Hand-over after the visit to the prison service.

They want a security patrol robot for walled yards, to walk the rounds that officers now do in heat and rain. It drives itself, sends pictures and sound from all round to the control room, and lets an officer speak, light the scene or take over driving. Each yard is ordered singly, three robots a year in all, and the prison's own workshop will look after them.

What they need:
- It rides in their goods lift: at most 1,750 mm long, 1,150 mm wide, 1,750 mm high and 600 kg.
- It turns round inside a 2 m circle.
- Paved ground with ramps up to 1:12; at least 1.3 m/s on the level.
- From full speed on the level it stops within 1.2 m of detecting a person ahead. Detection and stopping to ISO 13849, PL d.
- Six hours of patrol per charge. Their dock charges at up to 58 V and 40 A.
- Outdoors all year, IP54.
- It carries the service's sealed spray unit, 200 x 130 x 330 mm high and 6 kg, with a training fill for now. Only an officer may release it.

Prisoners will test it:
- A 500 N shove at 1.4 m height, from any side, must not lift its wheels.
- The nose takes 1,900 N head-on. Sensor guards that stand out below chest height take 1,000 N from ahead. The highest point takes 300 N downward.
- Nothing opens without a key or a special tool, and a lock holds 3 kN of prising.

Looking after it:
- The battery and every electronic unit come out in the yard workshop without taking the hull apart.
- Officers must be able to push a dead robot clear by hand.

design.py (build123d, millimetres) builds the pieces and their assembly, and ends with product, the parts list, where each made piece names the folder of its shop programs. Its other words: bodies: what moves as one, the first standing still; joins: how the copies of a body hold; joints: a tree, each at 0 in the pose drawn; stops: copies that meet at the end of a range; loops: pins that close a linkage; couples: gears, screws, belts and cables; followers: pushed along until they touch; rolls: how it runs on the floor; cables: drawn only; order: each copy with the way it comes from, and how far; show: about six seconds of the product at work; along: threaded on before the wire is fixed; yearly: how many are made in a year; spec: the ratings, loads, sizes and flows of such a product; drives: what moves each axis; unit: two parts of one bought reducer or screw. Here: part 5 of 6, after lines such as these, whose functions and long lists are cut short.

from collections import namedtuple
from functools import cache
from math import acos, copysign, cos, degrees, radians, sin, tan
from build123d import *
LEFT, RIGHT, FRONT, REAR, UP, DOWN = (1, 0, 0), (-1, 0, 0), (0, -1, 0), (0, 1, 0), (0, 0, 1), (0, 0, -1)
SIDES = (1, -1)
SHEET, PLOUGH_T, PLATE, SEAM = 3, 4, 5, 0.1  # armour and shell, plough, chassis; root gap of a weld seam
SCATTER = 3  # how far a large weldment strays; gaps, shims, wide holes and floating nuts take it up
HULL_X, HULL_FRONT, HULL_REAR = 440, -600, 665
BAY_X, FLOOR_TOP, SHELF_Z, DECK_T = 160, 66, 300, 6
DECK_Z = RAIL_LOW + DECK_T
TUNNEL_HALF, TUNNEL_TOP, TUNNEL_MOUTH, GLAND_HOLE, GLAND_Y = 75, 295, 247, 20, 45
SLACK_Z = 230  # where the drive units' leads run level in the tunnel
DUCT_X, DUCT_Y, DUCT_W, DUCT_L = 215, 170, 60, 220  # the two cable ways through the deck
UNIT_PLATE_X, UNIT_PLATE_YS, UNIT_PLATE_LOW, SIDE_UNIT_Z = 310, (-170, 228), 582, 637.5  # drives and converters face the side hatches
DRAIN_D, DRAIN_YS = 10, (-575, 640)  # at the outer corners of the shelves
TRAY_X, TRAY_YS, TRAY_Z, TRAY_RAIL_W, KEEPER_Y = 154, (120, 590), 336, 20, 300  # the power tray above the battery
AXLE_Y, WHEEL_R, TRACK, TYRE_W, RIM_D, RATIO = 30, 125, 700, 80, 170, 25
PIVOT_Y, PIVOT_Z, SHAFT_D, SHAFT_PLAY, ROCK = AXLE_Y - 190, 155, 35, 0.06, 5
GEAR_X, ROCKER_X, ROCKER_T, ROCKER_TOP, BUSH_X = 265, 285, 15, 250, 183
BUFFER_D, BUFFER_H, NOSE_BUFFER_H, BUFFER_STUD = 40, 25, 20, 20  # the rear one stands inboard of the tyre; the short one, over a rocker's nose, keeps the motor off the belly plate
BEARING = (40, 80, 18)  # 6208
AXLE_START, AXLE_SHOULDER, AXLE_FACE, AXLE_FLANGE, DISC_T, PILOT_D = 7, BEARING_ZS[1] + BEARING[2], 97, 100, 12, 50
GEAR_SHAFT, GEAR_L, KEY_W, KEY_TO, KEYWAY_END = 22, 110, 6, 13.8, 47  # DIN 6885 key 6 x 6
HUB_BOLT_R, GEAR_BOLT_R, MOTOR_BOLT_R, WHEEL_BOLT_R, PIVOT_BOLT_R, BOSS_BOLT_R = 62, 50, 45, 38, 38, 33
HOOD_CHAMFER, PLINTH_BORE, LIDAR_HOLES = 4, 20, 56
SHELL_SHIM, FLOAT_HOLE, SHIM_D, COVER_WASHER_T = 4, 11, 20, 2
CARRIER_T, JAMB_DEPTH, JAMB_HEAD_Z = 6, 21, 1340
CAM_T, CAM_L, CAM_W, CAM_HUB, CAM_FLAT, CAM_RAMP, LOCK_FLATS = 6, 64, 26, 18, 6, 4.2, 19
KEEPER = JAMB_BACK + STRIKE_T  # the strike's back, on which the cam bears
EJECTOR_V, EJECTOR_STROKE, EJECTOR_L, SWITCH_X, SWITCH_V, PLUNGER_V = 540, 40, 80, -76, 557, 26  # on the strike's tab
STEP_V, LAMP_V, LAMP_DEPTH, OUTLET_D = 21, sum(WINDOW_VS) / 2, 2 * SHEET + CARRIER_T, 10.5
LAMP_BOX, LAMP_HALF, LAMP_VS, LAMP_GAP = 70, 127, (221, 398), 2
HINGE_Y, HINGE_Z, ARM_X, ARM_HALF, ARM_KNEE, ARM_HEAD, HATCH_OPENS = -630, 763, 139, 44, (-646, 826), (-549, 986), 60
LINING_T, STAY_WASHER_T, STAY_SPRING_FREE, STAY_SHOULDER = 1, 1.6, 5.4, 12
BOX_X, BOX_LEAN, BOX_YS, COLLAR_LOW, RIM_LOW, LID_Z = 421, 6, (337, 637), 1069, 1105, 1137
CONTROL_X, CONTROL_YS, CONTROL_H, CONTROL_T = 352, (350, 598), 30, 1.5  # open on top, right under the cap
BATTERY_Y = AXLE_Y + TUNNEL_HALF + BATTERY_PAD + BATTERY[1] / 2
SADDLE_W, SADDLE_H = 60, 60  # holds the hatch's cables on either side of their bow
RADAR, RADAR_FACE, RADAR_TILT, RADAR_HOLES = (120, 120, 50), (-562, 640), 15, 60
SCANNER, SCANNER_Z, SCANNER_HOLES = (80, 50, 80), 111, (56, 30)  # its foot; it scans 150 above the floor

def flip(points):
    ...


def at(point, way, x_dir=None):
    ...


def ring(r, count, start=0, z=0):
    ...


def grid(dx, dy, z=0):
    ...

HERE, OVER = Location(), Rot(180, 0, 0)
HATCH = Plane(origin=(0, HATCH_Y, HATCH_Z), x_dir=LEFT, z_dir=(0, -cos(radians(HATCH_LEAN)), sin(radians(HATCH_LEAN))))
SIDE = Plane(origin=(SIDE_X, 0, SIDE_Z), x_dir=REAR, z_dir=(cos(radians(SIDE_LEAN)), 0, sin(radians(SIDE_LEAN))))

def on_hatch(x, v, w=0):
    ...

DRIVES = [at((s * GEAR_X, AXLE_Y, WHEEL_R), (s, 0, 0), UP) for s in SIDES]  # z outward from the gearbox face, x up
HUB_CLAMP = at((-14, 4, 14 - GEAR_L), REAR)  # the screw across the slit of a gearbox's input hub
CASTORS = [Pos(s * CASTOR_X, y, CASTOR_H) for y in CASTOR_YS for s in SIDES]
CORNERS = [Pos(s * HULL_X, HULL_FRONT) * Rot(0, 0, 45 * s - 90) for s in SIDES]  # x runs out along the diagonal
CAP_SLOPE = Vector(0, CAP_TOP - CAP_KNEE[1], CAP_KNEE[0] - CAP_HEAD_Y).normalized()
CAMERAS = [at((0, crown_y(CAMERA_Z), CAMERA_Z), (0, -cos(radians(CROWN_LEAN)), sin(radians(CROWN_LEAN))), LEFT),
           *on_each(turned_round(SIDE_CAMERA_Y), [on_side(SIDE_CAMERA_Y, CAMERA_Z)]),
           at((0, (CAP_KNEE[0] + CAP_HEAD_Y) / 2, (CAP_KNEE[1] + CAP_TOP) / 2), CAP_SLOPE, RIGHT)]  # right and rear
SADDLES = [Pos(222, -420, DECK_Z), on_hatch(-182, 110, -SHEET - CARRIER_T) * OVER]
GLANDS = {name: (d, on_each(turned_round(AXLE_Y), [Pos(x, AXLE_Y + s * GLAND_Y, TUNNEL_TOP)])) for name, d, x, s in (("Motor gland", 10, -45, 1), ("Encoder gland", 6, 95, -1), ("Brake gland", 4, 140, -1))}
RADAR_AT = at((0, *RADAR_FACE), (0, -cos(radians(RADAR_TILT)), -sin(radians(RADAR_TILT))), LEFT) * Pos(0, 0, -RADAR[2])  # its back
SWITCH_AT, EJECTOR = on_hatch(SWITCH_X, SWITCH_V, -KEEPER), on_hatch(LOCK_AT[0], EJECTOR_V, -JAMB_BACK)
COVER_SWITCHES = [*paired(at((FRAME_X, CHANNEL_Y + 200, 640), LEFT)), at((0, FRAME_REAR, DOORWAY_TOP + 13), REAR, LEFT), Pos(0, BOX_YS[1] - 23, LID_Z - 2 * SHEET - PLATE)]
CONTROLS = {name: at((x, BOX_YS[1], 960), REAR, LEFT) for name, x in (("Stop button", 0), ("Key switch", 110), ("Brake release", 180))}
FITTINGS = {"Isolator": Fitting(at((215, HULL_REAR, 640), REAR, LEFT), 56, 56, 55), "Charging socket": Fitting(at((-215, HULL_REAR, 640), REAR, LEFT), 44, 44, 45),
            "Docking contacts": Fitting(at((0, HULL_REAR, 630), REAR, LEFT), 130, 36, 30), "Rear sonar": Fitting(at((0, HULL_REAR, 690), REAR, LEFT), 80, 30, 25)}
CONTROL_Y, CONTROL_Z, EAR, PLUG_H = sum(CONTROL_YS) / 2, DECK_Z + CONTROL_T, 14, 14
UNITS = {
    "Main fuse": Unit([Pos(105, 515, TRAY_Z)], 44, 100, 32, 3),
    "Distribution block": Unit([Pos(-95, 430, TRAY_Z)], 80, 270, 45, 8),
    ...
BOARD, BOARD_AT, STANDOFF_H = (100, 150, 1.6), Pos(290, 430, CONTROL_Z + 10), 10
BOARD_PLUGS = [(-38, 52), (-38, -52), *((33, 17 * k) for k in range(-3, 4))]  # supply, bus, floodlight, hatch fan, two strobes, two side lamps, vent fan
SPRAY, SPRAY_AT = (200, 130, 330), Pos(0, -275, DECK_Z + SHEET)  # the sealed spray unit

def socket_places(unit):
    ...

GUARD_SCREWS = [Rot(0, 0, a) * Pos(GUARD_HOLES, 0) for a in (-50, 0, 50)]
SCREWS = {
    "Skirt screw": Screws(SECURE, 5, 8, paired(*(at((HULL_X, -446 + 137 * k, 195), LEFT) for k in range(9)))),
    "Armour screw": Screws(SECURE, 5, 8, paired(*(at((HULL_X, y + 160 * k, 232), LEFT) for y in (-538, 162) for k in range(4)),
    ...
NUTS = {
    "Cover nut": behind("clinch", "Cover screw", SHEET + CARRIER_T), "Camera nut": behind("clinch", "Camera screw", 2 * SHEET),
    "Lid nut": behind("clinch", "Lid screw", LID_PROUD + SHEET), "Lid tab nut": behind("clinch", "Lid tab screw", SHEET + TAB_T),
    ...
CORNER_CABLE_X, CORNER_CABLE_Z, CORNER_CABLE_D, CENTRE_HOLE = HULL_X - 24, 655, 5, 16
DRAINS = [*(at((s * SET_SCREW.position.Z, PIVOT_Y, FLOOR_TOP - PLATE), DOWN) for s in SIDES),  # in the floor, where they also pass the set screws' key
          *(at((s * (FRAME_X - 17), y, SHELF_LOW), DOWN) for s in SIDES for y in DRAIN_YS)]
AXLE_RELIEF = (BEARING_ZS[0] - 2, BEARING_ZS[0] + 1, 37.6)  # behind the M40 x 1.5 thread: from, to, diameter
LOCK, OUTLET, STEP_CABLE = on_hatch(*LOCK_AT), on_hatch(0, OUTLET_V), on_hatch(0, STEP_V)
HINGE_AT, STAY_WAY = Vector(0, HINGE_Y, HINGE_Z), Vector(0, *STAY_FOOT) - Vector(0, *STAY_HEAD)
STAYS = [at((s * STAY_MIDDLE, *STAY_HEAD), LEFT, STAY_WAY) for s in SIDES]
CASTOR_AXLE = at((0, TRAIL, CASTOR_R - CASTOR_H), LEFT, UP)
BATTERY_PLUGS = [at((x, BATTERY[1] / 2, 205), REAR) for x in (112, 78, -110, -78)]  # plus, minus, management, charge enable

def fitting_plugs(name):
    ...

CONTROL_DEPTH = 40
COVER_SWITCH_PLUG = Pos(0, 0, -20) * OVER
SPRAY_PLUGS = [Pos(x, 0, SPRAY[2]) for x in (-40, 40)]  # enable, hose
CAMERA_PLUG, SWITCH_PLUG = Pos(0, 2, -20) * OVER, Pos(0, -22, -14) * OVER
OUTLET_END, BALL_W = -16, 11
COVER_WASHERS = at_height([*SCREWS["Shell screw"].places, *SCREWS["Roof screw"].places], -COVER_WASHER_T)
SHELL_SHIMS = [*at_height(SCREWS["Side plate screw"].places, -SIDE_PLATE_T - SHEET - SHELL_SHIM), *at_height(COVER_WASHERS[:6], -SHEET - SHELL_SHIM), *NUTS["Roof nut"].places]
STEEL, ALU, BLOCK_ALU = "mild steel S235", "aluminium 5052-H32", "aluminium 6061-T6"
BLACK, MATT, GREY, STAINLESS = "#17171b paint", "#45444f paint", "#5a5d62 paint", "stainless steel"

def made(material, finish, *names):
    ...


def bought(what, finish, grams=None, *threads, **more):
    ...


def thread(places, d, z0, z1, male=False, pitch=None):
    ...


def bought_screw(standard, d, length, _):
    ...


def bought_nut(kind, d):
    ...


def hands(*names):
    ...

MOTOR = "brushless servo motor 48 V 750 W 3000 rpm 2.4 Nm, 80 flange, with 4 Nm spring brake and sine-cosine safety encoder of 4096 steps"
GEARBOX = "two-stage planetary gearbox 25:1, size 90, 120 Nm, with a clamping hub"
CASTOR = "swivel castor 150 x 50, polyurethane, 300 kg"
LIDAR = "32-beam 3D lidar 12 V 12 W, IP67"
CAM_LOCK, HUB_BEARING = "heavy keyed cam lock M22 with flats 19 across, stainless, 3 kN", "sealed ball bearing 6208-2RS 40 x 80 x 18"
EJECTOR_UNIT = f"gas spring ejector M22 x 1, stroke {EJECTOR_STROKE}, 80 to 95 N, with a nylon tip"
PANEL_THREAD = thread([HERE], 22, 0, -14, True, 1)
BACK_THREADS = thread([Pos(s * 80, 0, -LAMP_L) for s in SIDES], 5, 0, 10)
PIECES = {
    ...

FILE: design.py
    **made(STEEL, BLACK, "Front rail", "Rear rail", "Side rail", "Side wall", *hands("Front field", "Rear field", "Corner block", "Rear block", "Hinge lug", "Side skirt"), "Field cheek", "Field notch cheek",
           "Side hatch", "Arch cover", "Front wall", "Notch sill", "Block notch cheek", "Lower rib", "Plough carrier", "Rear wall", "Rear skirt", "Battery door",
           "Corner pad", "Rail cap", "Block tab", "Guard shelf", "Guard band", "Guard web", "Guard roof", "Guard ear", "Field end", "Mitre end", "Side hatch rib", "Scanner guard", "Socket cap"),
    **made(STEEL, MATT, "Plough plate", "Plough wedge", "Plough sole", "Rib socket", "Plough tongue", "Plough strut", "Strut foot", "Strut tab"),
    **made(ALU, BLACK, "Deck", *hands("Side panel", "Cap cheek"), "Crown", "Roof", "Seam band", "Shell gusset", "Hatch jamb", "Jamb cheek", "Side plate", "Lamp pod", "Hood post", "Hood cheek", "Hatch frame",
           "Hatch carrier", "Hatch cover", "Lamp plate", "Hatch arm", "Arm flange", "Outlet plate", "Stay head lug", "Rear housing", "Rear collar", "Lid tab", "Rear lid", "Cap back", "Cap front",
           "Unit plate", "Sill rib", "Cable saddle", "End frame", "Jamb head", "Switch tab", "Power tray"),
    **made(BLOCK_ALU, BLACK, "Lidar plinth", "Lidar hood", "Hinge knuckle"),
    **made("galvanised steel DX51D", "zinc steel", "Control box"),
    **made("steel C45", "zinc steel", "Hub housing", "Bearing spacer", "Inner spacer", "Wheel rim", "Pivot housing", "Shaft boss"),
    **made(STEEL, "zinc steel", "Shaft washer", "Tyre ring", "Stay"),
    "Wheel axle": {"folder": "wheel_axle", "material": "alloy steel 42CrMo4", "finish": "zinc steel", "threads": thread([HERE], BEARING[0], AXLE_START, AXLE_RELIEF[0], True, 1.5)},
    **made("hardened shaft steel", "steel", "Rocker shaft"),
    **made("stainless steel 303", STAINLESS, "Hinge pin"),
    **made("acetal (POM)", "black plastic", "Hatch guide"),
    **made("PC", "#17171b plastic", "Centre plate"),
    **made("FR4", "green plastic", "Relay board"),
    **{name: bought_screw(*s) for name, s in SCREWS.items()},
    **{name: bought_nut(kind, d) for name, (kind, d, _) in NUTS.items()},
    "Shaft set screw": bought("ISO4026 M8x25", "blackened steel"),
    "Wear stud": bought("weld stud 8 x 18, plain", MATT, 7, material=STEEL),
    "Standoff": bought("self-clinching standoff M3 x 11.5", "zinc steel", 0.6, thread([HERE], 3, 0, STANDOFF_H + CONTROL_T)),
    "Pin washer": bought("large washer 6.4 x 18 x 1.6", STAINLESS, 2.8),
    "Cam washer": bought("large washer 5.3 x 20 x 2", STAINLESS, 4.6),
    "Cover washer": bought(f"large washer 5.3 x {SHIM_D} x {COVER_WASHER_T}, blackened stainless", BLACK, 4.6, material="stainless steel 304"),
    "Shell shim": bought(f"laminated peel shim 5.5 x {SHIM_D} x {SHELL_SHIM}, peeled or stacked from 1 to 7", "aluminium", 3.1, material=ALU),
    "Plough shim": bought(f"laminated peel shim 9 x 24 x {SCATTER}, peeled or stacked from 0 to 6", STAINLESS, 9, material="stainless steel 304"),
    "Strut shim": bought(f"laminated peel shim 52 x 52 x {SCATTER}, peeled or stacked from 0 to 6", STAINLESS, 63, material="stainless steel 304"),
    "Stay washer": bought("ISO7089 M8", "zinc steel"),
    "Stay lining": bought("friction lining washer 8.2 x 22 x 1", "dark grey plastic", 0.6, material="bakelite"),
    "Stay spring": bought(f"stack of six disc springs DIN 2093 C16, 16 x 8.2 x 0.4, {STAY_SPRING_FREE} high when free, 140 N as fitted", "blackened steel", 2.8),
    "Lid washer": bought("self-adhesive rubber washer 5.3 x 16 x 1.8", "black rubber", 0.4, material="rubber EPDM"),
    "Blanking plug": bought("flush blanking plug 14, with no edge to grip", "black plastic", 1.4, material="LDPE"),
    "Pivot seal": bought("V-ring for a 42 seat", "black rubber", 4, material="rubber NBR"),
    "Hinge bush": bought("flanged polymer plain bush 10 x 12 x 10", "dark grey plastic", 1, material="acetal (POM)"),
    "Pivot bush": bought("flanged sintered bronze bush 35 x 44 x 30", "bronze", 140, material="sintered bronze"),
    **{name: bought(f"split snap-in cable gland {GLAND_HOLE} for one cable of {d}, IP66", "black plastic", 10, material="PA6") for name, (d, _) in GLANDS.items()},
    "Drain valve": bought(f"push-in duckbill drain valve {DRAIN_D}, IP66", "black rubber", 0.8, material="rubber EPDM"),
    "Corner bush": bought("push-in sealing bush 16 x 8 for one cable of 5", "black rubber", 1, material="rubber EPDM"),
    "Antenna bush": bought("push-in cable bush 16 x 3", "black rubber", 0.8, material="rubber EPDM"),
    "Duct guard": bought("edge guard for 6 mm, cut to 520", "black rubber", 18, material="rubber EPDM"),
    "Battery pad": bought("self-adhesive pad of firm closed-cell foam 200 x 100 x 10", "black rubber", 50, material="foam"),
    "Side hatch gasket": bought("self-adhesive closed-cell EPDM foam gasket 10 x 4, 1140 round", "black rubber", 7, material="foam"),
    "Door gasket": bought("self-adhesive closed-cell EPDM foam gasket 10 x 4, 1660 round", "black rubber", 10, material="foam"),
    "End gasket": bought("self-adhesive closed-cell EPDM foam strip 10 x 8, cut to 1660", "black rubber", 20, material="foam"),
    "Foot gasket": bought("self-adhesive closed-cell EPDM foam strip 20 x 4, cut to 300", "black rubber", 4, material="foam"),
    "Lamp foam": bought("self-adhesive closed-cell foam tape, 3 thick", "black rubber", 4, material="foam"),
    "Fan filter": bought("fan filter 80 with finger guard, IP54", "black plastic", 18, material="ABS"),
    "Panel nut": bought("panel nut M22 x 1", "brass", 6, thread([HERE], 22, 0, 4, pitch=1)),
    "Lock nut": bought("panel nut M22 x 1", "brass", 6, thread([HERE], 22, 0, 4, pitch=1)),
    "Ejector nut": bought("panel nut M22 x 1", "brass", 6, thread([HERE], 22, 0, 4, pitch=1)),
    "Ejector barrel": bought(EJECTOR_UNIT, STAINLESS, 125, PANEL_THREAD),
    "Ejector rod": bought(EJECTOR_UNIT, STAINLESS, 20),
    "Rocker buffer": bought("rubber buffer 40 x 25 with stud M8 x 20", "black rubber", 68, thread([HERE], 8, 0, BUFFER_STUD, True)),
    "Nose buffer": bought("rubber buffer 40 x 20 with stud M8 x 20", "black rubber", 60, thread([HERE], 8, 0, BUFFER_STUD, True)),
    "Hub bearing outer": bought(HUB_BEARING, "steel", 250),
    "Hub bearing inner": bought(HUB_BEARING, "steel", 120),
    "Axle nut": bought("self-locking shaft nut KM8 M40 x 1.5", "steel", 80, thread([HERE], 40, 0, 9, pitch=1.5)),
    "Hub seal": bought("rotary shaft seal 50 x 68 x 8", "black rubber", 20, material="rubber NBR"),
    "Hub plug": bought("ribbed push-in plug 30", "black plastic", 3, material="LDPE"),
    "Tyre": bought("press-on tyre 250 x 80 x 170, polyurethane on a steel band", "#1d1d1d plastic", 4200),
    "Gearbox case": bought(GEARBOX, "#33363b paint", 2700, thread(ring(MOTOR_BOLT_R, 4, 45), 6, -GEAR_L, 16 - GEAR_L)),
    "Gearbox output": bought(GEARBOX, "steel", 900),
    "Gearbox input": bought(GEARBOX, "steel", 400, thread([HUB_CLAMP], 4, -4.75, -15)),
    "Motor stator": bought(MOTOR, "black paint", 1900),
    "Motor rotor": bought(MOTOR, "steel", 850),
    "Motor brake": bought(MOTOR, "zinc steel", 650),
    "Motor encoder": bought(MOTOR, "#a02820 plastic", 120),
    "Castor plate": bought(CASTOR, "zinc steel", 950),
    "Castor fork": bought(CASTOR, "zinc steel", 1100),
    "Castor wheel": bought(CASTOR, "#1d1d1d plastic", 1400),
    "Battery": bought("lithium iron phosphate battery 51.2 V 100 Ah with management, protection and thermistors", "#27406b paint", 47000),
    "Main fuse": bought("fuse holder with 100 A 80 V fuse", "black plastic", 180),
    "Distribution block": bought("two-pole distribution block 150 A with branch fuses: contactors 80 A, converters 15 A", "#8e2a22 plastic", 800),
    "Contactor": bought("DC contactor 100 A with mirror contact, coil 24 V with suppressor", "black plastic", 430),
    "Precharge relay": bought("precharge relay 80 V 10 A with 47 ohm 50 W resistor and link voltage signal, coil 24 V", "black plastic", 160),
    "Drive fuses": bought("twin fuse holder with two slow 30 A 80 V fuses", "black plastic", 140),
    "Charge switch": bought("charge switch 58 V 40 A: fuse, reverse blocking, and for each of two inlets a pilot-switched contactor and two break contacts", "#2d5f8a paint", 750),
    "Brake supply": bought("brake release supply 24 V 2 A with its own 2.5 Ah standby battery, charger and protection", "#d8b21c plastic", 850),
    "Servo drive": bought("servo drive 48 V 20 A, 60 A peak, with safe torque off, brake output and encoder output", "#2d5f8a paint", 1100),
    "Converter 24 V": bought("DC converter 48 V to 24 V 15 A", "aluminium", 950),
    "Converter 12 V": bought("DC converter 48 V to 12 V 15 A", "aluminium", 750),
    "Vision computer": bought("vision computer 24 V 60 W, six camera inputs", "#3a3d42 paint", 1600),
    "Navigation computer": bought("fanless navigation computer 24 V 45 W", "aluminium", 1500),
    "Ethernet switch": bought("Ethernet switch 12 V, seven ports with sensor supply", "#2d5f8a paint", 600),
    "Radio router": bought("5G and WLAN router 12 V 10 W", "aluminium", 450),
    "Inertial unit": bought("inertial measuring unit 5 V", "#d06a1e paint", 60),
    "Audio amplifier": bought("audio amplifier 24 V 50 W with talk-back through the loudspeaker", "black paint", 350),
    "Safety controller": bought("two-channel safety controller 24 V, PL d, with speed and direction monitor for two axles and fused sensor supplies", "#d8b21c plastic", 800),
    "Tilt sensor": bought("two-channel safety tilt sensor 24 V, PL d", "#d8b21c plastic", 110),
    "Radar": bought("safety radar sensor 12 V 2 W, PL d with its evaluator, 90 x 40 degrees, 5 m, IP67", "#d8b21c plastic", 600, thread(grid(RADAR_HOLES, RADAR_HOLES), 5, 0, 10)),
    "Radar evaluator": bought("safety radar evaluator 24 V 5 W, PL d, with switched fields and two switching outputs", "#d8b21c plastic", 250),
    "Rear scanner": bought("safety laser scanner 24 V 6 W, PL d, 5 m, with switched fields and two switching outputs, IP65", "#26262a plastic", 800, thread(grid(*SCANNER_HOLES), 5, 0, 12)),
    "Radio stop": bought("radio emergency stop receiver 24 V, PL d, two outputs", "#d8b21c plastic", 180),
    "Terminal rail": bought("fused terminal block 24 V and 12 V, 20 A", "grey plastic", 400),
    "Isolator": bought("key-operated battery isolator switch 150 A", "#b0261e plastic", 300),
    "Charging socket": bought("flush charging socket 58 V 40 A with pilot pin and a rubber face", "black plastic", 150),
    "Docking contacts": bought("docking contact block 58 V 40 A with magnetic pilot switch", "black plastic", 350),
    "Rear sonar": bought("twin ultrasonic range sensor 24 V", "black plastic", 90),
    "Stop button": bought("emergency stop button 22 mm, three break contacts", "#c0281e plastic", 70, PANEL_THREAD),
    "Key switch": bought("key switch 22 mm", STAINLESS, 60, PANEL_THREAD),
    "Brake release": bought("hold-to-run key switch 22 mm, spring return to off", STAINLESS, 60, PANEL_THREAD),
    "Fan": bought("fan 80 x 15, 24 V 2 W, IP55", "black plastic", 65),
    "Loudspeaker": bought("horn loudspeaker 40 W 8 ohm, IP66", "black plastic", 950, BACK_THREADS),
    "Floodlight": bought("LED floodlight 24 V 40 W, IP67", "black paint", 780, BACK_THREADS),
    "Floodlight lens": bought("fourfold optic, bonded into the floodlight", "#e6e6ee plastic", 70, material="PC"),
    "Tamper switch": bought("plunger safety switch 24 V, two break contacts", "#b0261e plastic", 30),
    "Cover switch": bought("plunger switch M10 24 V, break contact", "#b0261e plastic", 20, thread([HERE], 10, 0, PLATE, True)),
    "Spray unit": bought("sealed certified spray unit, 5 m for 20 s, 24 V operator enable; inert training fill", "#8d9096 paint", 6000),
    "Spray outlet": bought("bulkhead outlet fitting M10 x 1 with lockable ball nozzle, supplied with the spray unit", STAINLESS, 25, thread([HERE], 10, 0, OUTLET_END, True, 1)),
    "Hose elbow": bought("hose elbow M10 x 1 to 6, supplied with the spray unit", STAINLESS, 20, thread([HERE], 10, -SHEET - CARRIER_T, OUTLET_END - 1, pitch=1)),
    "Lidar base": bought(LIDAR, "aluminium", 480, thread(grid(LIDAR_HOLES, LIDAR_HOLES), 4, 0, 9)),
    "Lidar window": bought(LIDAR, "#35100e plastic", 420),
    "Lidar cap": bought(LIDAR, "aluminium", 90),
    "Corner lidar": bought("hemispherical navigation lidar 12 V 8 W with a moulded-on Ethernet lead, IP67", "#0c0f0e plastic", 240, thread(GUARD_SCREWS, 3, 0, -7)),
    "Camera": bought("flanged wide-angle camera, supplied over its cable, IP67", "#26262a plastic", 70),
    "Step camera": bought("depth camera 5 V, IP65", "black plastic", 60),
    "Antenna": bought("5G, WLAN and 868 MHz antenna in a radome", "#2c2c33 plastic", 320, PANEL_THREAD),
    "Strobe": bought("blue LED strobe 24 V 12 W", "#3d7dff plastic", 380, thread(SCREWS["Strobe screw"].places[:2], 4, -SHEET, -14)),

    "Side lamp": bought("white LED scene lamp 24 V 12 W", "#b9b2dc plastic", 340, thread(SCREWS["Side lamp screw"].places[:2], 4, -SHEET, -14)),
    "Lock barrel": bought(CAM_LOCK, "#e8e8ea paint", 45, thread([HERE], 22, 0, 2 - KEEPER, True, 1)),
    "Lock core": bought(CAM_LOCK, "#e8e8ea paint", 30, thread([HERE], 5, -KEEPER - CAM_T, 8 - KEEPER)),
    "Lock cam": bought(f"double-ended ramped cam {CAM_L} for the lock", "zinc steel", 65),
    "Hatch seal": bought("self-adhesive soft EPDM door seal, hollow D profile 11 x 15, 0.04 N a mm at 3 squeeze", "black rubber", 130, material="rubber EPDM"),
    "Stay pin": bought("shoulder screw 8 x 12, M6", "blackened steel", 12, thread([HERE], 6, 0, -9.5, True)),
}


def one(*names):
    return [f"{name}-1" for name in names]


def nth(k, *names):
    return [f"{name}-{k}" for name in names]


def some(name, first, last):
    return [f"{name}-{k}" for k in range(first, last + 1)]


def share(k, **counts):
    """The copies of side k (1 left, 2 right), given how many a side has of each piece."""
    return [c for name, n in counts.items() for c in some(name.replace("_", " "), (k - 1) * n + 1, k * n)]


def every(*names):
    return [c for name in names for c in some(name, 1, len((SCREWS | NUTS)[name].places))]


def stay_stack(n):
    """What sits on stay pin n, from its lug inward."""
    return [*share(n, Stay_lining=2), *nth(n, "Stay washer", "Stay spring", "Stay pin")]


def joined(how, first, *others):
    return [[first, other, how] for other in others]


def chain(how, *names):
    return [[a, b, how] for a, b in zip(names, names[1:])]


HAND = {1: "left", 2: "right"}
CASTOR_NAMES = ["front left", "front right", "rear left", "rear right"]
BODIES = {
    "chassis": [],
    **{f"{HAND[k]} rocker": [*nth(k, "Rocker plate", "Castor pad", "Castor plate", "Pivot housing", "Hub housing", "Hub seal", "Gearbox case", "Motor stator", "Motor brake", "Motor encoder"),
                             *share(k, Rocker_gusset=2, Pivot_bush=2, Hub_bearing_outer=2, Bearing_spacer=2, Castor_bolt=4, Hub_bolt=4, Pivot_bolt=4, Gearbox_bolt=4, Motor_bolt=4)] for k in HAND},
    **{f"{HAND[k]} wheel": [*nth(k, "Wheel axle", "Axle nut", "Hub plug", "Inner spacer", "Wheel rim", "Tyre", "Tyre ring", "Gearbox output"), *share(k, Hub_bearing_inner=2, Wheel_bolt=6, Tyre_screw=6)] for k in HAND},
    **{f"{HAND[k]} rotor": nth(k, "Motor rotor", "Gearbox input", "Motor clamp screw") for k in HAND},
    **{f"{name} fork": nth(k, "Castor fork") for k, name in enumerate(CASTOR_NAMES, 1)},
    **{f"{name} castor wheel": nth(k, "Castor wheel") for k, name in enumerate(CASTOR_NAMES, 1)},
    "hatch": [*one("Hatch frame", "Hatch carrier", "Hatch cover", "Lamp plate", "Lamp box", "Floodlight", "Floodlight lens", "Loudspeaker", "Fan", "Outlet plate", "Spray outlet", "Hose elbow", "Step camera",
                   "Lock barrel", "Lock nut", "Lamp foam", "Fan filter"), *stay_stack(2), *stay_stack(4), "Cable saddle-2", *some("Saddle screw", 3, 4),
              *(c for k in HAND for c in nth(k, "Hatch arm", "Arm flange", "Hinge knuckle", "Stay head lug")), *some("Hinge bush", 1, 4),
              *every("Cover screw", "Cover nut", "Arm screw", "Lamp plate screw", "Lamp nut", "Lamp box screw", "Fan screw", "Fan nut", "Outlet screw", "Step camera screw", "Step foot screw", "Step nut")],
    "lock": one("Lock core", "Lock cam", "Cam washer", "Cam screw"),
    "ejector": one("Ejector rod"),
    **{f"{HAND[k]} stay": nth(k, "Stay") for k in HAND},
}
NUT_SHEETS = {"Cover nut": one("Hatch carrier") * 4, "Camera nut": one("Crown") * 6 + one("Cap back") * 2, "Lid nut": one("Rear housing") * 2, "Lid tab nut": some("Lid tab", 1, 2),
              "Step nut": one("Hatch frame") * 2, "Rib nut": sorted(some("Lower rib", 1, 2) * 2), "Lamp nut": one("Lamp box") * 4,
              "Fitting nut": one("Rear wall") * 8, "Socket cap nut": one("Rear wall") * 2, "Hood nut": one("Hood post") * 4, "Front wall nut": one("Front frame") * 4, "Block nut": one("Front frame") * 2,
              "Lidar bracket nut": ["Front frame-1", "Side frame-1", "Front frame-1", "Side frame-2"], "Plough nut": sorted(some("Plough carrier", 1, 2) * 2),
              "Clamp nut": one("Battery floor") * 2, "Strut nut": one("Front floor") * 2, "Hinge nut": one("Front rail") * 8, "Housing nut": one("Rear rail") * 4,
              "Cap nut": one("Cap back") * 2, "Bonding nut": one(*hands("Side panel")), "Jack nut": one("Battery clamp") * 2, "Roof nut": some("Roof tie", 1, 2)}
NUT_JOINS = {"clinch": "press", "weld": "weld", "cage": "weld", "rivet": "crimp"}
# Steel is MAG welded and aluminium TIG welded, long seams in stitches; outer seams are ground flush.
# The gaps between stitches, the shell's foot, the deck's rim, the edges of the hull's walls and the seats of outside fittings and washers get polyurethane sealant, which isn't drawn
JOINS = [
    *(j for k, hand in HAND.items() for j in [
        *joined("weld", f"Chassis wall-{k}", *one("Front floor", "Battery floor", "Motor tunnel", "Tunnel wall", "Front frame", "Rear frame", f"{hand.title()} shelf"), *some("Deck bearer", 1, 2), *some("Frame bearer", 1, 2)),
        *joined("weld", f"Side frame-{k}", *one("Front frame", "Rear frame", f"{hand.title()} shelf"), f"Side rail-{k}", *some("Deck bearer", 1, 2), *some("Frame bearer", 1, 2)),
        [f"Side rail-{k}", "Rear rail-1", "weld"], *joined("weld", f"Chassis wall-{k}", *nth(k, "Battery rail", "Tray rail", "Tray keeper")),
        *(j for end in nth(k, "Corner pad", "Rail cap") for j in joined("weld", end, "Front rail-1", f"Side rail-{k}")),
        ["Rear rail-1", f"Corner pad-{k + 2}", "weld"], ["Deck-1", f"Unit plate-{k}", "weld"],
        *(j for stay, pad in zip(share(k, Skirt_stay=2), share(k, Jack_pad=2))
          for j in (*joined("weld", stay, f"{hand.title()} shelf-1", pad, *nth(k, "Chassis wall", "Side frame")), [f"Side frame-{k}", pad, "weld"])),
        *joined("glue", f"Shell seat-{k}", *share(k, Shell_shim=6), *some("Shell shim", 10 + 3 * k, 12 + 3 * k)), [f"Roof tie-{k}", f"Shell shim-{18 + k}", "glue"],
        *joined("glue", "Plough plate-1", *share(k, Plough_shim=2)), [f"Strut foot-{k}", f"Strut shim-{k}", "glue"],
        *joined("snap", "Motor tunnel-1", *nth(k, *GLANDS)), ["Front floor-1", f"Drain valve-{k}", "press"], *joined("press", f"{hand.title()} shelf-1", *share(k + 1, Drain_valve=2)),
        *(j for web in share(k, Stool_web=2) for j in joined("weld", web, f"{hand.title()} shelf-1", f"Castor pad-{k + 2}")),
        *joined("weld", f"Castor pad-{k}", f"Rocker plate-{k}", *share(k, Rocker_gusset=2)),
        *joined("press", f"Pivot housing-{k}", *share(k, Pivot_bush=2)),
        [f"Shaft boss-{k}", f"Pivot seal-{2 * k - 1}", "press"], [f"Shaft washer-{k}", f"Pivot seal-{2 * k}", "press"],
        *joined("press", f"Hub housing-{k}", *share(k, Hub_bearing_outer=2), f"Hub seal-{k}"),
        *joined("press", f"Wheel axle-{k}", *share(k, Hub_bearing_inner=2), f"Hub plug-{k}"),
        [f"Wheel rim-{k}", f"Tyre-{k}", "press"], [f"Motor rotor-{k}", f"Gearbox input-{k}", "clamp"],
        *joined("weld", f"Guard shelf-{k}", f"Guard band-{k}", *share(k, Guard_web=2)), *joined("weld", f"Guard roof-{k}", *share(k, Guard_web=2)),
        *([web, ear, "weld"] for web, ear in zip(share(k, Guard_web=2), share(k, Guard_ear=2))),
        [f"Hoop stub-{k}", f"Stay foot lug-{k}", "weld"], ["Hatch carrier-1", f"Stay head lug-{k}", "weld"], ["Plough sole-1", f"Wear stud-{k}", "weld"],
        ["Deck-1", f"Duct guard-{k}", "snap"],
        ["Hatch jamb-1", f"Jamb cheek-{k}", "weld"], ["Front frame-1", f"Corner bush-{k}", "press"], [f"Side panel {hand}-1", f"Antenna bush-{k}", "press"],
        *joined("weld", f"Side wall-{k}", f"Front field {hand}-1", f"Rear field {hand}-1", *share(k, Field_cheek=2), *nth(k, "Field notch cheek", "Field end", "Mitre end")),
        [f"Front field {hand}-1", f"Field end-{k}", "weld"], [f"Rear field {hand}-1", f"Mitre end-{k}", "weld"],
        *joined("weld", f"Side hatch-{k}", *share(k, Side_hatch_rib=2)), [f"Side frame-{k}", f"Side hatch gasket-{k}", "glue"],
        [f"Side rail-{k}", f"Foot gasket-{k}", "glue"], ["Rear collar-1", f"Lid washer-{k}", "glue"], [f"Hoop stub-{k + 2}", f"Housing pad-{k}", "weld"],
        *joined("weld", "Front wall-1", f"Corner block {hand}-1", *nth(k, "Lower rib", "Plough carrier", "Block notch cheek", "Block tab")),
        [f"Corner block {hand}-1", f"Notch sill-{k}", "weld"], *joined("weld", "Rear wall-1", f"Rear block {hand}-1", f"Mitre end-{k + 2}"),
        *joined("weld", "Plough plate-1", *nth(k, "Rib socket", "Plough strut")), *chain("weld", *nth(k, "Plough strut", "Strut foot", "Strut tab")),
        *joined("weld", f"Side panel {hand}-1", *one("Crown", "Roof", "Seam band", "Hatch jamb", "End frame"), *nth(k, "Shell gusset", "Lamp pod")),
        *joined("weld", f"Shell seat-{k}", f"Hoop leg-{k}", f"Hoop leg-{k + 2}"),
        *joined("weld", f"Roof tie-{k}", *some("Hoop head", 1, 2)),
        *joined("weld", f"Hood cheek-{k}", *one("Hood post", "Lidar hood")),
        *joined("weld", f"Hatch arm-{k}", *nth(k, "Arm flange", "Hinge knuckle")),
        *joined("press", f"Hinge knuckle-{k}", *share(k, Hinge_bush=2)),
        *joined("weld", f"Cap cheek {hand}-1", *one("Cap back", "Cap front", "Rear lid")), ["Rear housing-1", f"Lid tab-{k}", "weld"]]),
    *(j for k in range(1, 5) for j in chain("weld", *nth(k, "Hoop foot", "Hoop stub", "Hoop leg"), f"Hoop head-{(k + 1) // 2}")),
    *joined("weld", "Motor tunnel-1", *one("Tunnel wall", "Battery floor")), ["Front frame-1", "Front rail-1", "weld"], *joined("weld", "Rear frame-1", *one("Rear rail", "Battery floor")),
    ["Deck bearer-1", "Radar tab-1", "weld"], ["Battery door-1", "Scanner guard-1", "weld"], ["Lock strike-1", "Strike tube-1", "weld"], ["Front wall-1", "Centre plate-1", "glue"],
    *joined("weld", "Plough plate-1", *one("Plough wedge", "Plough sole", "Plough tongue")), ["Plough wedge-1", "Plough sole-1", "weld"],
    *joined("weld", "Crown-1", *one("Roof", "Jamb head")), *joined("weld", "Rear housing-1", *one("Rear collar", "Switch tab")), ["Cap back-1", "Rear lid-1", "weld"],
    *joined("weld", "Hatch carrier-1", *one("Hatch frame", "Lamp plate")), *joined("weld", "Hatch jamb-1", *one("Sill rib", "Jamb head")),
    ["Floodlight-1", "Floodlight lens-1", "glue"], ["Hatch jamb-1", "Hatch seal-1", "glue"],
    ["Lamp plate-1", "Lamp foam-1", "glue"], ["Motor tunnel-1", "Battery pad-1", "glue"], ["Battery door-1", "Door gasket-1", "glue"], ["End frame-1", "End gasket-1", "glue"],
    *joined("press", "Control box-1", *some("Standoff", 1, 6)), *joined("press", "Rear housing-1", *some("Blanking plug", 1, 4)),
    *([sheet, nut, NUT_JOINS[NUTS[name].kind]] for name, sheets in NUT_SHEETS.items() for sheet, nut in zip(sheets, every(name))),
]


def hinge(name, on, moves, place, **more):
    return {"name": name, "type": "hinge", "on": on, "moves": moves, "at": tuple(place.position), "axis": tuple(Plane(place).z_dir), **more}


JOINTS = [
    *(hinge(f"{hand} rocker", "chassis", f"{hand} rocker", at((s * ROCKER_X, PIVOT_Y, PIVOT_Z), LEFT), range=[-ROCK, ROCK], holds_by="load") for hand, s in zip(HAND.values(), SIDES)),
    *(hinge(f"{hand} {what}", f"{hand} rocker", f"{hand} {what}", at((s * x, AXLE_Y, WHEEL_R), LEFT)) for hand, s in zip(HAND.values(), SIDES) for what, x in (("wheel", TRACK / 2), ("rotor", GEAR_X - GEAR_L))),
    *(hinge(f"{name} swivel", body, f"{name} fork", place) for name, body, place in zip(CASTOR_NAMES, ("left rocker", "right rocker", "chassis", "chassis"), CASTORS)),
    *(hinge(f"{name} castor", f"{name} fork", f"{name} castor wheel", place * CASTOR_AXLE) for name, place in zip(CASTOR_NAMES, CASTORS)),
    hinge("lock", "hatch", "lock", LOCK, range=[0, 90], holds_by=one("Lock cam", "Lock strike")),
    hinge("hatch", "chassis", "hatch", at(HINGE_AT, LEFT), range=[0, HATCH_OPENS], after={"lock": 90}, holds_by=one("Stay lining", "Stay")),  # it stays where it is let go
    # Unlocked, the hatch is pushed 40 out, far enough to grip its edge: 80 N x 0.58 m against 18 Nm of weight and 22 Nm of the stays
    {"name": "ejector", "type": "slide", "on": "chassis", "moves": "ejector", "at": tuple(EJECTOR.position), "axis": tuple(HATCH.z_dir), "range": [0, EJECTOR_STROKE], "after": {"lock": 90, "hatch": HATCH_OPENS}},
    *(hinge(f"{hand} stay", "hatch", f"{hand} stay", place) for hand, place in zip(HAND.values(), STAYS)),
]


def put(names, way, travel=400):
    return {"put": [names] if isinstance(names, str) else names, "from": tuple(Vector(way).normalized()), "travel": travel}


def each(names, way, travel=400):
    return [put(name, way, travel) for name in names]


def path(names, *moves):
    return {"put": [names] if isinstance(names, str) else names, "path": [tuple(move) for move in moves]}


def group(name, first, *steps):
    return {"group": name, "steps": [{"put": [first] if isinstance(first, str) else first}, *steps]}


def drive(name, *picks):
    """Screws or nuts go in along their own axes; those that point the same way share a step."""
    places, travel = (SCREWS[name].places, SCREWS[name].length + 5) if name in SCREWS else (NUTS[name].places, 14 if NUTS[name].kind in ("rivet", "lock") else 8)
    ways = {}
    for k in picks or range(1, len(places) + 1):
        ways.setdefault(tuple(round(v, 6) for v in Plane(places[k - 1]).z_dir), []).append(f"{name}-{k}")
    return [put(names, way, travel) for way, names in ways.items()]


def reach(name, lift, way):
    """Screws in a tight place come one by one: along the moves that way gives for their place, and then down their axes."""
    return [path(f"{name}-{k}", Plane(place).z_dir * lift, *way(place.position)) for k, place in enumerate(SCREWS[name].places, 1)]


def drive_side(name, k):
    n = len((SCREWS | NUTS)[name].places) // 2
    return drive(name, *range((k - 1) * n + 1, k * n + 1))


OUT, IN = {1: LEFT, 2: RIGHT}, {1: RIGHT, 2: LEFT}
SLOPE = {k: (s * SIDE.z_dir.X, 0, SIDE.z_dir.Z) for k, s in zip(HAND, SIDES)}
OPEN, SHUT = HATCH.z_dir, -HATCH.z_dir


def castor_steps(k):
    return [put(nth(k, "Castor plate", "Castor fork", "Castor wheel"), DOWN), *(step for n in range(4 * k - 3, 4 * k + 1) for step in drive("Castor bolt", n))]


def rocker_steps(k):
    out, inward = OUT[k], IN[k]
    outer, inner = (nth(n, "Hub bearing outer", "Hub bearing inner") for n in (2 * k, 2 * k - 1))
    hub = group(f"hub {k}", f"Hub housing-{k}", put(outer, inward), put([f"Bearing spacer-{2 * k}", f"Inner spacer-{k}"], inward), put(inner, inward), put(f"Hub seal-{k}", out), put(f"Wheel axle-{k}", out),
                put(f"Axle nut-{k}", inward), put(f"Bearing spacer-{2 * k - 1}", inward), put(f"Hub plug-{k}", out))
    pivot = group(f"pivot {k}", f"Pivot housing-{k}", put(f"Pivot bush-{2 * k - 1}", out), put(f"Pivot bush-{2 * k}", inward))
    wheel = group(f"wheel {k}", f"Wheel rim-{k}", put(f"Tyre-{k}", inward), put(f"Tyre ring-{k}", inward), *drive_side("Tyre screw", k))
    rocker = group(f"rocker {k}", f"Rocker plate-{k}", put(f"Castor pad-{k}", DOWN), put(share(k, Rocker_gusset=2), UP),
                   put(f"@pivot {k}", inward), *drive_side("Pivot bolt", k), put(f"@hub {k}", inward), *drive_side("Hub bolt", k),
                   put(nth(k, "Gearbox case", "Gearbox output", "Gearbox input"), inward), *drive_side("Gearbox bolt", k),
                   put(nth(k, "Motor stator", "Motor rotor", "Motor brake", "Motor encoder"), inward), *drive_side("Motor bolt", k),
                   put(f"Motor clamp screw-{k}", Plane(DRIVES[k - 1] * HUB_CLAMP).z_dir, 60),
                   put(f"@wheel {k}", out), *drive_side("Wheel bolt", k), *castor_steps(k))
    return [hub, pivot, wheel, rocker, put(f"@rocker {k}", DOWN)]


def side_steps(k):
    hand, out = HAND[k], OUT[k]
    armour = group(f"{hand} armour", f"Side wall-{k}", *each([*nth(k, "Field end", "Mitre end"), f"Front field {hand}-1", f"Rear field {hand}-1", *share(k, Field_cheek=2)], out), put(f"Field notch cheek-{k}", FRONT))
    hatch = group(f"{hand} hatch", f"Side hatch-{k}", put(share(k, Side_hatch_rib=2), IN[k]))
    row = range(9 * k - 8, 9 * k + 1)
    skirt = group(f"{hand} skirt", f"Side skirt {hand}-1", put(f"Arch cover-{k}", IN[k]), *drive("Skirt screw", *row[3:5]))
    return [armour, put(f"@{hand} armour", out), *drive_side("Armour screw", k), put(f"Side hatch gasket-{k}", out), hatch, put(f"@{hand} hatch", out), *drive_side("Side hatch screw", k),
            skirt, put(f"@{hand} skirt", out), *drive("Skirt screw", *row[:3], *row[5:])]


def units_on(z):
    return [f"{name}-{k}" for name, unit in UNITS.items() for k, place in enumerate(unit.places, 1) if place.position.Z == z]


def stay_steps(k):
    """At a stay's head, on the bench."""
    first, *rest = stay_stack(2 * k)
    return each([first, f"Stay-{k}", *rest], IN[k], 40)


CHASSIS_STEPS = [
    {"put": one("Chassis wall")}, *each(one("Motor tunnel", "Tunnel wall"), RIGHT), put("Chassis wall-2", RIGHT), put(one("Front floor", "Battery floor"), DOWN),
    *(put(some(name, 1, 2), REAR, 600) for name in ("Battery rail", "Tray rail", "Tray keeper")),
    put("Front frame-1", FRONT), put("Rear frame-1", REAR), *drive("Clamp nut"), *drive("Front wall nut"), *drive("Block nut"), *drive("Strut nut"),
    *(s for k in HAND for s in (put(f"{HAND[k].title()} shelf-1", OUT[k]), put(share(k, Stool_web=2), DOWN), put([f"Castor pad-{k + 2}", *share(k, Skirt_stay=2)], DOWN),
                                   put(f"Side frame-{k}", OUT[k]), put(share(k, Jack_pad=2), DOWN))),
    *drive("Lidar bracket nut"), put([*some("Deck bearer", 1, 2), *some("Frame bearer", 1, 2)], UP), *each([*one("Front rail", "Rear rail"), *some("Side rail", 1, 2)], UP),
    path("Radar tab-1", (0, 0, -20), (0, 100, 0), (0, 0, 400)), put(some("Corner pad", 1, 4), UP), put(some("Rail cap", 1, 2), UP), *drive("Hinge nut"), *drive("Housing nut"), *drive("Corner bolt"),
]
GEAR_STEPS = [
    put([name for k in HAND for name in nth(k, *GLANDS)], UP, 700), put([*some("Rocker buffer", 1, 2), *some("Nose buffer", 1, 2)], DOWN), *drive("Buffer nut"),
    *(path(f"Shaft boss-{k}", Vector(IN[k]) * 60, (0, 30, 0), (0, 0, 800)) for k in HAND), *reach("Boss bolt", 30, lambda p: [(0, 2 * (p.Y - PIVOT_Y), 0), (0, 0, -300)]),
    *(put(f"Pivot seal-{2 * k - 1}", OUT[k], 300) for k in HAND), *rocker_steps(1), *rocker_steps(2),
    put("Rocker shaft-1", LEFT, 800), put(some("Shaft set screw", 1, 2), DOWN, 120), *(put(name, OUT[k], 200) for k in HAND for name in (f"Shaft washer-{k}", f"Pivot seal-{2 * k}")), *drive("Shaft end bolt"),
    *castor_steps(3), *castor_steps(4), put("Belly plate-1", DOWN), *drive("Belly screw"), put(some("Drain valve", 1, len(DRAINS)), DOWN),
]
ELECTRIC_STEPS = [
    *each(one("Battery pad", "Battery", "Pressure plate"), REAR, 700), group("battery clamp", "Battery clamp-1", *drive("Jack nut")), put("@battery clamp", REAR), *drive("Clamp bolt"), *drive("Jack screw"),
    group("power tray", "Power tray-1", put(units_on(TRAY_Z), UP), *drive("Tray unit screw")), put("@power tray", REAR, 700), *drive("Tray screw"),
    *(path(f"Cover switch-{k}", Plane(COVER_SWITCHES[k - 1]).z_dir * -130, (0, 0, 400)) for k in (1, 2, 3)),
    *(path(f"Corner bush-{k}", (0, 110, 0), Vector(IN[k]) * 100, (0, 0, 400)) for k in HAND), path("Radar-1", Plane(RADAR_AT).y_dir * -140, (0, 60, 0), (0, 0, 500)), *drive("Radar screw"),
    group("deck", "Deck-1", put(some("Unit plate", 1, 2), DOWN), put(some("Duct guard", 1, 2), UP), put("Cable saddle-1", UP), *drive("Saddle screw", 1, 2)), put("@deck", UP), *drive("Deck screw"),
    *(put([f"Servo drive-{k}", f"Converter {volts} V-1"], OUT[k]) for k, volts in zip(HAND, (24, 12))), *drive("Side unit screw"),
    put("Spray holder-1", UP), put("Spray unit-1", UP), *drive("Spray unit screw"),
]
HULL_STEPS = [
    *side_steps(1), *side_steps(2),
    *(step for k in HAND for step in (group(f"carrier {k}", f"Plough carrier-{k}", *drive_side("Plough nut", k)), group(f"rib {k}", f"Lower rib-{k}", *drive_side("Rib nut", k)))),
    group("front armour", "Front wall-1", *each([c for k in HAND for c in (f"@carrier {k}", f"@rib {k}", f"Corner block {HAND[k]}-1", f"Block tab-{k}")], FRONT),
          put(some("Notch sill", 1, 2), UP), *(put(f"Block notch cheek-{k}", OUT[k]) for k in HAND)),
    put("@front armour", FRONT), *drive("Front wall screw"), *drive("Block screw"), put("Centre plate-1", FRONT),
    group("plough", "Plough plate-1", put(some("Plough strut", 1, 2), REAR), put(some("Strut foot", 1, 2), REAR), put(some("Strut tab", 1, 2), DOWN),
          put("Plough wedge-1", FRONT), put("Plough sole-1", DOWN), put(some("Rib socket", 1, 2), UP), put("Plough tongue-1", UP), put(some("Wear stud", 1, 2), DOWN, 40),
          put([*some("Plough shim", 1, 4), *some("Strut shim", 1, 2)], REAR)),
    put("@plough", FRONT), *drive("Plough screw"), *drive("Rib screw"), *drive("Strut bolt"),
    *(s for k in HAND for s in (group(f"corner lidar {k}", f"Guard shelf-{k}", put(f"Guard band-{k}", DOWN), *each([*share(k, Guard_web=2), *share(k, Guard_ear=2), f"Guard roof-{k}"], UP),
                                     put(f"Corner lidar-{k}", DOWN), *drive_side("Corner lidar screw", k)), put(f"@corner lidar {k}", Plane(CORNERS[k - 1]).x_dir))),
    *drive("Lidar bracket screw"),
    group("rear armour", "Rear wall-1", *drive("Fitting nut"), *drive("Socket cap nut"), put(some("Mitre end", 3, 4), REAR), put(one(*hands("Rear block")), REAR), put(one(*FITTINGS), REAR), *drive("Fitting screw"), put("Socket cap-1", REAR), *drive("Socket cap screw")),
    put("@rear armour", REAR), *drive("Rear wall screw"),
    put(some("Rear skirt", 1, 2), REAR), *drive("Rear skirt screw"),
    group("door", "Battery door-1", put("Scanner guard-1", REAR), put("Door gasket-1", FRONT), put("Rear scanner-1", REAR), *drive("Scanner screw")), put("@door", REAR), *drive("Door screw"),
]
SHELL_STEPS = [
    *(group(f"hoop {n}", f"Hoop head-{n}", *(put(f"Hoop leg-{2 * n - 2 + k}", OUT[k]) for k in HAND), *(put(nth(2 * n - 1, name) + nth(2 * n, name), DOWN) for name in ("Hoop stub", "Hoop foot"))) for n in (1, 2)),
    group("upright frame", "@hoop 1", put("Roof tie-1", UP), put("@hoop 2", DOWN), put("Roof tie-2", UP), *(put(f"Shell seat-{k}", SLOPE[k]) for k in HAND), put(some("Stay foot lug", 1, 2), FRONT),
          put(some("Housing pad", 1, 2), REAR), *drive("Roof nut"), put(some("Shell shim", 1, len(SHELL_SHIMS)), UP)),
    put("@upright frame", UP, 800), *reach("Frame bolt", 60, lambda p: [(0, 3 * p.Y, 0)]),
    group("hood", "Hood post-1", *drive("Hood nut"), *(put(f"Hood cheek-{k}", OUT[k]) for k in HAND), put("Lidar hood-1", UP)),
    group("jamb", "Hatch jamb-1", put("Sill rib-1", SHUT), put("Jamb head-1", FRONT)),
    group("strike", "Lock strike-1", put("Strike tube-1", SHUT), put("Tamper switch-1", SHUT, 60), *drive("Switch screw"), put(one("Ejector barrel", "Ejector rod"), OPEN), put("Ejector nut-1", SHUT)),
    group("shell", "Crown-1", put("Roof-1", REAR), *(put(f"Side panel {HAND[k]}-1", SLOPE[k]) for k in HAND), put("Seam band-1", UP), put("@jamb", DOWN, 700),
          put(some("Jamb cheek", 1, 2), DOWN), put(some("Shell gusset", 1, 2), FRONT), put("End frame-1", REAR), *(put(f"Lamp pod-{k}", SLOPE[k]) for k in HAND),
          *drive("Bonding nut"), *drive("Camera nut", *range(1, 7)),  # the shell is coated here
          put("End gasket-1", REAR), *drive("Bonding screw"),
          *(put(f"Camera-{k}", Plane(CAMERAS[k - 1]).z_dir) for k in (1, 2, 3)), *drive("Camera screw", *range(1, 7)),
          put("Lidar plinth-1", UP), put(one("Lidar base", "Lidar window", "Lidar cap"), UP), *drive("Lidar screw"), put("@hood", UP), *drive("Hood screw"),
          *(path(f"Antenna bush-{k}", Vector(SLOPE[k]) * -40, (0, 0, -700)) for k in HAND),
          put(some("Antenna", 1, 2), UP), *(path(f"Panel nut-{3 + k}", (0, 0, -16), (18 * s, 0, -30), (136 * s, 0, -267)) for k, s in zip(HAND, SIDES)),
          *(put(nth(k, "Strobe", "Side lamp"), OUT[k]) for k in HAND), *drive("Strobe screw"), *drive("Side lamp screw"),
          put("@strike", SHUT, 150), *drive("Strike screw"), put("Hatch seal-1", OPEN), put(some("Hatch guide", 1, 2), FRONT), *drive("Guide screw"), *drive("Guide foot screw")),
    # The shell's screws are tightened last, once it is set true to the shut hatch
    put("@shell", UP, 800), put(some("Cover washer", 1, len(COVER_WASHERS)), UP), *drive("Shell screw"), *drive("Roof screw"), *(put(f"Side plate-{k}", SLOPE[k]) for k in HAND), *drive("Side plate screw"),
]
HOUSING_STEPS = [
    group("control box", "Control box-1", put(some("Standoff", 1, 6), DOWN, 30), put("Relay board-1", UP), *drive("Board screw")),
    put("@control box", UP, 800), put(units_on(CONTROL_Z), UP, 800), *drive("Control unit screw"),
    group("rear housing", "Rear housing-1", put("Rear collar-1", UP), put([*some("Lid tab", 1, 2), "Switch tab-1"], UP), *drive("Lid nut"), *drive("Lid tab nut"), put("Cover switch-4", DOWN, 60),
          put(one(*CONTROLS), REAR), put(some("Panel nut", 1, 3), FRONT, 60), *each(nth(2, "Fan", "Fan filter"), FRONT), *drive("Vent screw"), *drive("Vent nut"), *(put(f"Lid washer-{k}", OUT[k]) for k in HAND)),
    put(some("Foot gasket", 1, 2), REAR), path("@rear housing", (0, 6, 0), (0, 0, 700)), *drive("Housing screw"), put(every("Housing front screw"), REAR), put(some("Blanking plug", 1, 4), REAR, 40),
    group("cap back", "Cap back-1", *drive("Camera nut", 7, 8), *drive("Cap nut")),
    group("cap", "Rear lid-1", put("Cap front-1", UP), *(put(f"Cap cheek {HAND[k]}-1", OUT[k]) for k in HAND), put("@cap back", UP),
          put("Camera-4", CAP_SLOPE), *drive("Camera screw", 7, 8), *drive("Cap screw")),
    put("@cap", UP), *drive("Lid screw"), *drive("Lid tab screw"),
]
HATCH_STEPS = [
    *(group(f"arm {k}", f"Hatch arm-{k}", put(f"Hinge knuckle-{k}", OUT[k]), put(f"Arm flange-{k}", SHUT), put(f"Hinge bush-{2 * k - 1}", OUT[k]), put(f"Hinge bush-{2 * k}", IN[k])) for k in HAND),
    group("lamp box", "Lamp box-1", *drive("Lamp nut"), put("Loudspeaker-1", OPEN), *each(one("Floodlight", "Floodlight lens"), OPEN), *drive("Lamp box screw")),
    group("hatch", "Hatch frame-1", *each([*one("Hatch carrier", "Lamp plate"), *some("Stay head lug", 1, 2)], SHUT), *drive("Cover nut"), *drive("Step nut"),  # the hatch is coated here
          put("Lamp foam-1", SHUT), put("Hatch cover-1", OPEN), *drive("Cover screw"),
          put("@lamp box", SHUT), *drive("Lamp plate screw"), *drive("Fan screw"), *each([*one("Fan", "Fan filter"), "Cable saddle-2"], SHUT),
          *drive("Fan nut"), *drive_side("Saddle screw", 2), put("Step camera-1", OPEN), *drive("Step camera screw"), *drive("Step foot screw"),
          *each(["@arm 1", "@arm 2", "Outlet plate-1"], OPEN), *drive("Arm screw"), *drive("Outlet screw"), put("Spray outlet-1", OPEN), put("Hose elbow-1", SHUT),
          put(one("Lock barrel", "Lock core"), OPEN), put("Lock nut-1", SHUT), *stay_steps(1), *stay_steps(2)),
    put([*some("Hinge lug left", 1, 2), *some("Hinge lug right", 1, 2)], FRONT), *drive("Hinge screw"),
    *(path(stay_stack(2 * k - 1)[0], Vector(IN[k]) * 30, (0, 0, 100), (0, -600, 0)) for k in HAND),
    put("@hatch", -STAY_WAY, 600), *(put(f"Hinge pin-{k}", IN[k], 110) for k in HAND), *(put(f"Pin washer-{k}", OUT[k], 40) for k in HAND), *drive("Pin screw"),
    # The foot pins and the cam are fitted with the hatch swung open; with it shut, only these ways from the rear stay free
    *(path(name, Vector(IN[k]) * 30, (0, 0, 130), Vector(IN[k]) * 100, (0, 1400, 0)) for k in HAND for name in stay_stack(2 * k - 1)[1:]),
    *(path(name, SHUT * 30, (0, 1200, 0)) for name in one("Lock cam", "Cam washer")), *drive("Cam screw"),
]


# ---------------------------------------------------------------- cables

def cable(d, finish, chassis, body=None, carried=()):
    """Straight runs with bends of 3.5 d; between the points on the chassis and those that a body carries it hangs free."""
    through = []
    for owner, points in (("chassis", chassis), (body, carried)):
        points = [Vector(p) for p in points]
        ways = [(b - a).normalized() for a, b in zip(points, points[1:])]
        for k, point in enumerate(points):
            before, after = ways[max(k - 1, 0)], ways[min(k, len(ways) - 1)]
            back = 3.5 * d * tan(radians(before.get_angle(after) / 2))
            through += [[owner, tuple(point + way * reach), tuple(way)] for way, reach in ([(before, -back), (after, back)] if back > 1 else [(after, 0)])]
    return {"d": d, "finish": finish, "through": through}


def socket(name, k, copy=1):
    return (UNITS[name].places[copy - 1] * socket_places(UNITS[name])[k] * Pos(0, 0, PLUG_H)).position


def lead(place, length, start=PLUG_H):
    """The straight end of a cable, running into the plug at this place."""
    return [(place * Pos(0, 0, start + z)).position for z in (length, 0)]


def rise(plug_at, z, *via):
    """Up from a plug to the height z, and on through places (x, y) at that height."""
    return [plug_at, *((x, y, z) for x, y in ((plug_at.X, plug_at.Y), *via))]


def arch(a, b, z, *via):
    return [*rise(a, z, *via), *rise(b, z)[::-1]]


def lane(k):
    """Heights at which cables cross the control box."""
    return DECK_Z + 107 + 4 * (k % 7)


def forward(plug_at, k, *via):
    """Out of the control box, between the rear housing's front returns, and on through places (x, y)."""
    return rise(plug_at, lane(k), (0.6 * plug_at.X, BOX_YS[0] - 10), *via)


def duct(k, s):
    return s * (DUCT_X - 10 + 20 * (k % 2)), DUCT_Y - 77 + 14 * k


def down_duct(plug_at, k, s, far):
    """From the control box through the deck, to the points far, which are listed from their plug."""
    return [*forward(plug_at, k, duct(k, s)), (*duct(k, s), Vector(far[-1]).Z), *far[::-1]]


def drop(name, k, z, copy=1):
    """Out of a plug behind a side hatch, and down to the height z."""
    plug_at = socket(name, k, copy)
    x = copysign(UNIT_PLATE_X + 100, plug_at.X)
    return [plug_at, (x, plug_at.Y, plug_at.Z), (x, plug_at.Y, z)]


def to_side(plug_at, z, via, name, k, copy=1):
    return [*rise(plug_at, z, *via), *drop(name, k, z, copy)[::-1]]


def to_rocker(name, finish, k, start, plug_at):
    """On from start, down through its gland, and in a slack Z to the plug."""
    d, places = GLANDS[name]
    gland, end = places[k - 1].position, lead(DRIVES[k - 1] * plug_at, 0)[-1]
    under, over = (Vector(p.X, p.Y, SLACK_Z) for p in (gland, end))
    bend = (over - under).normalized() * 4 * d
    return cable(d, finish, [*start, (gland.X, gland.Y, Vector(start[-1]).Z), under, under + bend], f"{HAND[k]} rocker", [over - bend, over, end])


def up_side(plug_at, k, s, *far):
    return [*forward(plug_at, k, (s * 300, 250 - 7 * k), (s * 340, -120 + 7 * k)), *far]


def up_to(plug_at, *far):
    """Straight up out of the control box, and level to the points far."""
    return [*rise(plug_at, Vector(far[0]).Z), *far]


def control_lead(name, length, dz):
    return lead(Pos(0, 0, dz) * CONTROLS[name] * OVER, length, CONTROL_DEPTH)


def to_hatch(d, finish, start, k, *far):
    """Hangs in a slack bow along the hinge, from one saddle to the other; far: (x, v, w) on the hatch."""
    near, there = ([(saddle * Pos(18 - 9 * k, y, SADDLE_H + d / 2 + 0.2)).position for y in ys] for saddle, ys in zip(SADDLES, ((45, -5), (30, -45))))
    return cable(d, finish, [*start, *near], "hatch", [*there, *(on_hatch(*p).position for p in far)])


def out_front(plug_at, k):
    return forward(plug_at, k, (290 - 9 * k, 270), (240 - 9 * k, -300))


def on_board(k):
    return (BOARD_AT * Pos(*BOARD_PLUGS[k], BOARD[2])).position


def fitting_lead(name, length, k=0):
    return lead(FITTINGS[name].place * fitting_plugs(name)[k], length)


def corner_lead(s):
    """From a corner lidar through its bush into the hull."""
    return [(s * x, y, CORNER_CABLE_Z) for x, y in ((HULL_X + 12, HULL_FRONT - 20), (CORNER_CABLE_X, HULL_FRONT - 20), (CORNER_CABLE_X, -330), (DUCT_X, -200))]


def shell_lead(place, s, length=45):
    points = lead(place * OVER, length, 0)
    return points if s > 0 else flip(points)


RED, DARK, ORANGE, BLUE, YELLOW, PALE = (f"{colour} plastic" for colour in ("red", "black", "orange", "blue", "yellow", "grey"))
PLUS, MINUS, MANAGEMENT, CHARGE_ENABLE = (lead(Pos(0, BATTERY_Y, FLOOR_TOP) * p, 45)[::-1] for p in BATTERY_PLUGS)
ENABLE, HOSE = ((SPRAY_AT * p * Pos(0, 0, PLUG_H)).position for p in SPRAY_PLUGS)
FUSE, BLOCK, PRECHARGE, DRIVE_FUSES, CHARGE, BRAKES, RAILS, SAFETY, SWITCH, VISION, NAVIGATION = ([socket(name, k) for k in range(UNITS[name].sockets)] for name in (
    "Main fuse", "Distribution block", "Precharge relay", "Drive fuses", "Charge switch", "Brake supply", "Terminal rail", "Safety controller", "Ethernet switch", "Vision computer", "Navigation computer"))
COVER_LEADS = [lead(place * COVER_SWITCH_PLUG, 20) for place in COVER_SWITCHES]
CAMERA_LEADS = [lead(place * CAMERA_PLUG, 25) for place in CAMERAS]
LAMP_BACK = SHEET - LAMP_DEPTH - LAMP_BOX - PLUG_H

POWER_CABLES = [
    cable(10, RED, [PLUS[0], *arch(PLUS[1], FUSE[2], 440)]),
    cable(10, RED, [*rise(FUSE[1], 640), *fitting_lead("Isolator", 95)]),
    cable(10, RED, [*rise(BLOCK[7], 495, (201, BLOCK[7].Y)), *fitting_lead("Isolator", 48, 1)]),
    cable(10, DARK, [MINUS[0], *arch(MINUS[1], BLOCK[6], 470)]),
    cable(10, RED, arch(BLOCK[0], socket("Contactor", 0), 470)),
    cable(10, RED, arch(socket("Contactor", 3), socket("Contactor", 0, 2), 470)),
    cable(10, RED, arch(socket("Contactor", 3, 2), DRIVE_FUSES[0], 470)),
    cable(4, RED, arch(PRECHARGE[2], socket("Contactor", 2), 445, (32, PRECHARGE[2].Y), (32, socket("Contactor", 2).Y))),
    cable(4, RED, arch(PRECHARGE[1], socket("Contactor", 2, 2), 445, (46, PRECHARGE[1].Y), (46, socket("Contactor", 2, 2).Y))),
    cable(7, RED, to_side(DRIVE_FUSES[1], 425, [(300, DRIVE_FUSES[1].Y)], "Servo drive", 4)),
    cable(7, RED, to_side(DRIVE_FUSES[2], 425, [(-60, 580), (-300, 580)], "Servo drive", 4, 2)),
    *(cable(7, DARK, to_side(BLOCK[3 + k], 520, [(s * 300, BLOCK[3 + k].Y)], "Servo drive", 5, k)) for k, s in zip(HAND, SIDES)),
    *(cable(7, RED, to_side(BLOCK[k], 545, [(s * 260, BLOCK[k].Y), (s * 260, 60)], name, 1)) for k, s, name in ((1, -1, "Converter 12 V"), (2, 1, "Converter 24 V"))),
    cable(8, RED, arch(CHARGE[4], FUSE[0], 450)),
    cable(8, DARK, arch(CHARGE[3], BLOCK[3], 495, (-10, 440))),
    cable(4, BLUE, [CHARGE_ENABLE[0], *arch(CHARGE_ENABLE[1], CHARGE[2], 565, (60, 480), (60, CHARGE[2].Y))]),
    cable(12, RED, [*rise(CHARGE[0], 630), *fitting_lead("Docking contacts", 170)]),
    cable(12, RED, [*rise(CHARGE[1], 600, (-215, 450)), *fitting_lead("Charging socket", 60)]),
    cable(8, RED, down_duct(RAILS[0], 1, 1, drop("Converter 24 V", 0, 500))),
    cable(8, YELLOW, down_duct(RAILS[1], 1, -1, drop("Converter 12 V", 0, 500))),
    *(cable(5, RED, arch(RAILS[2 + k], load, lane(k))) for k, load in enumerate((on_board(0), socket("Audio amplifier", 2), VISION[6], SWITCH[7], SAFETY[11], socket("Radio router", 3), NAVIGATION[6]))),
    cable(5, RED, down_duct(RAILS[9], 7, 1, rise(BRAKES[3], 570))),
]
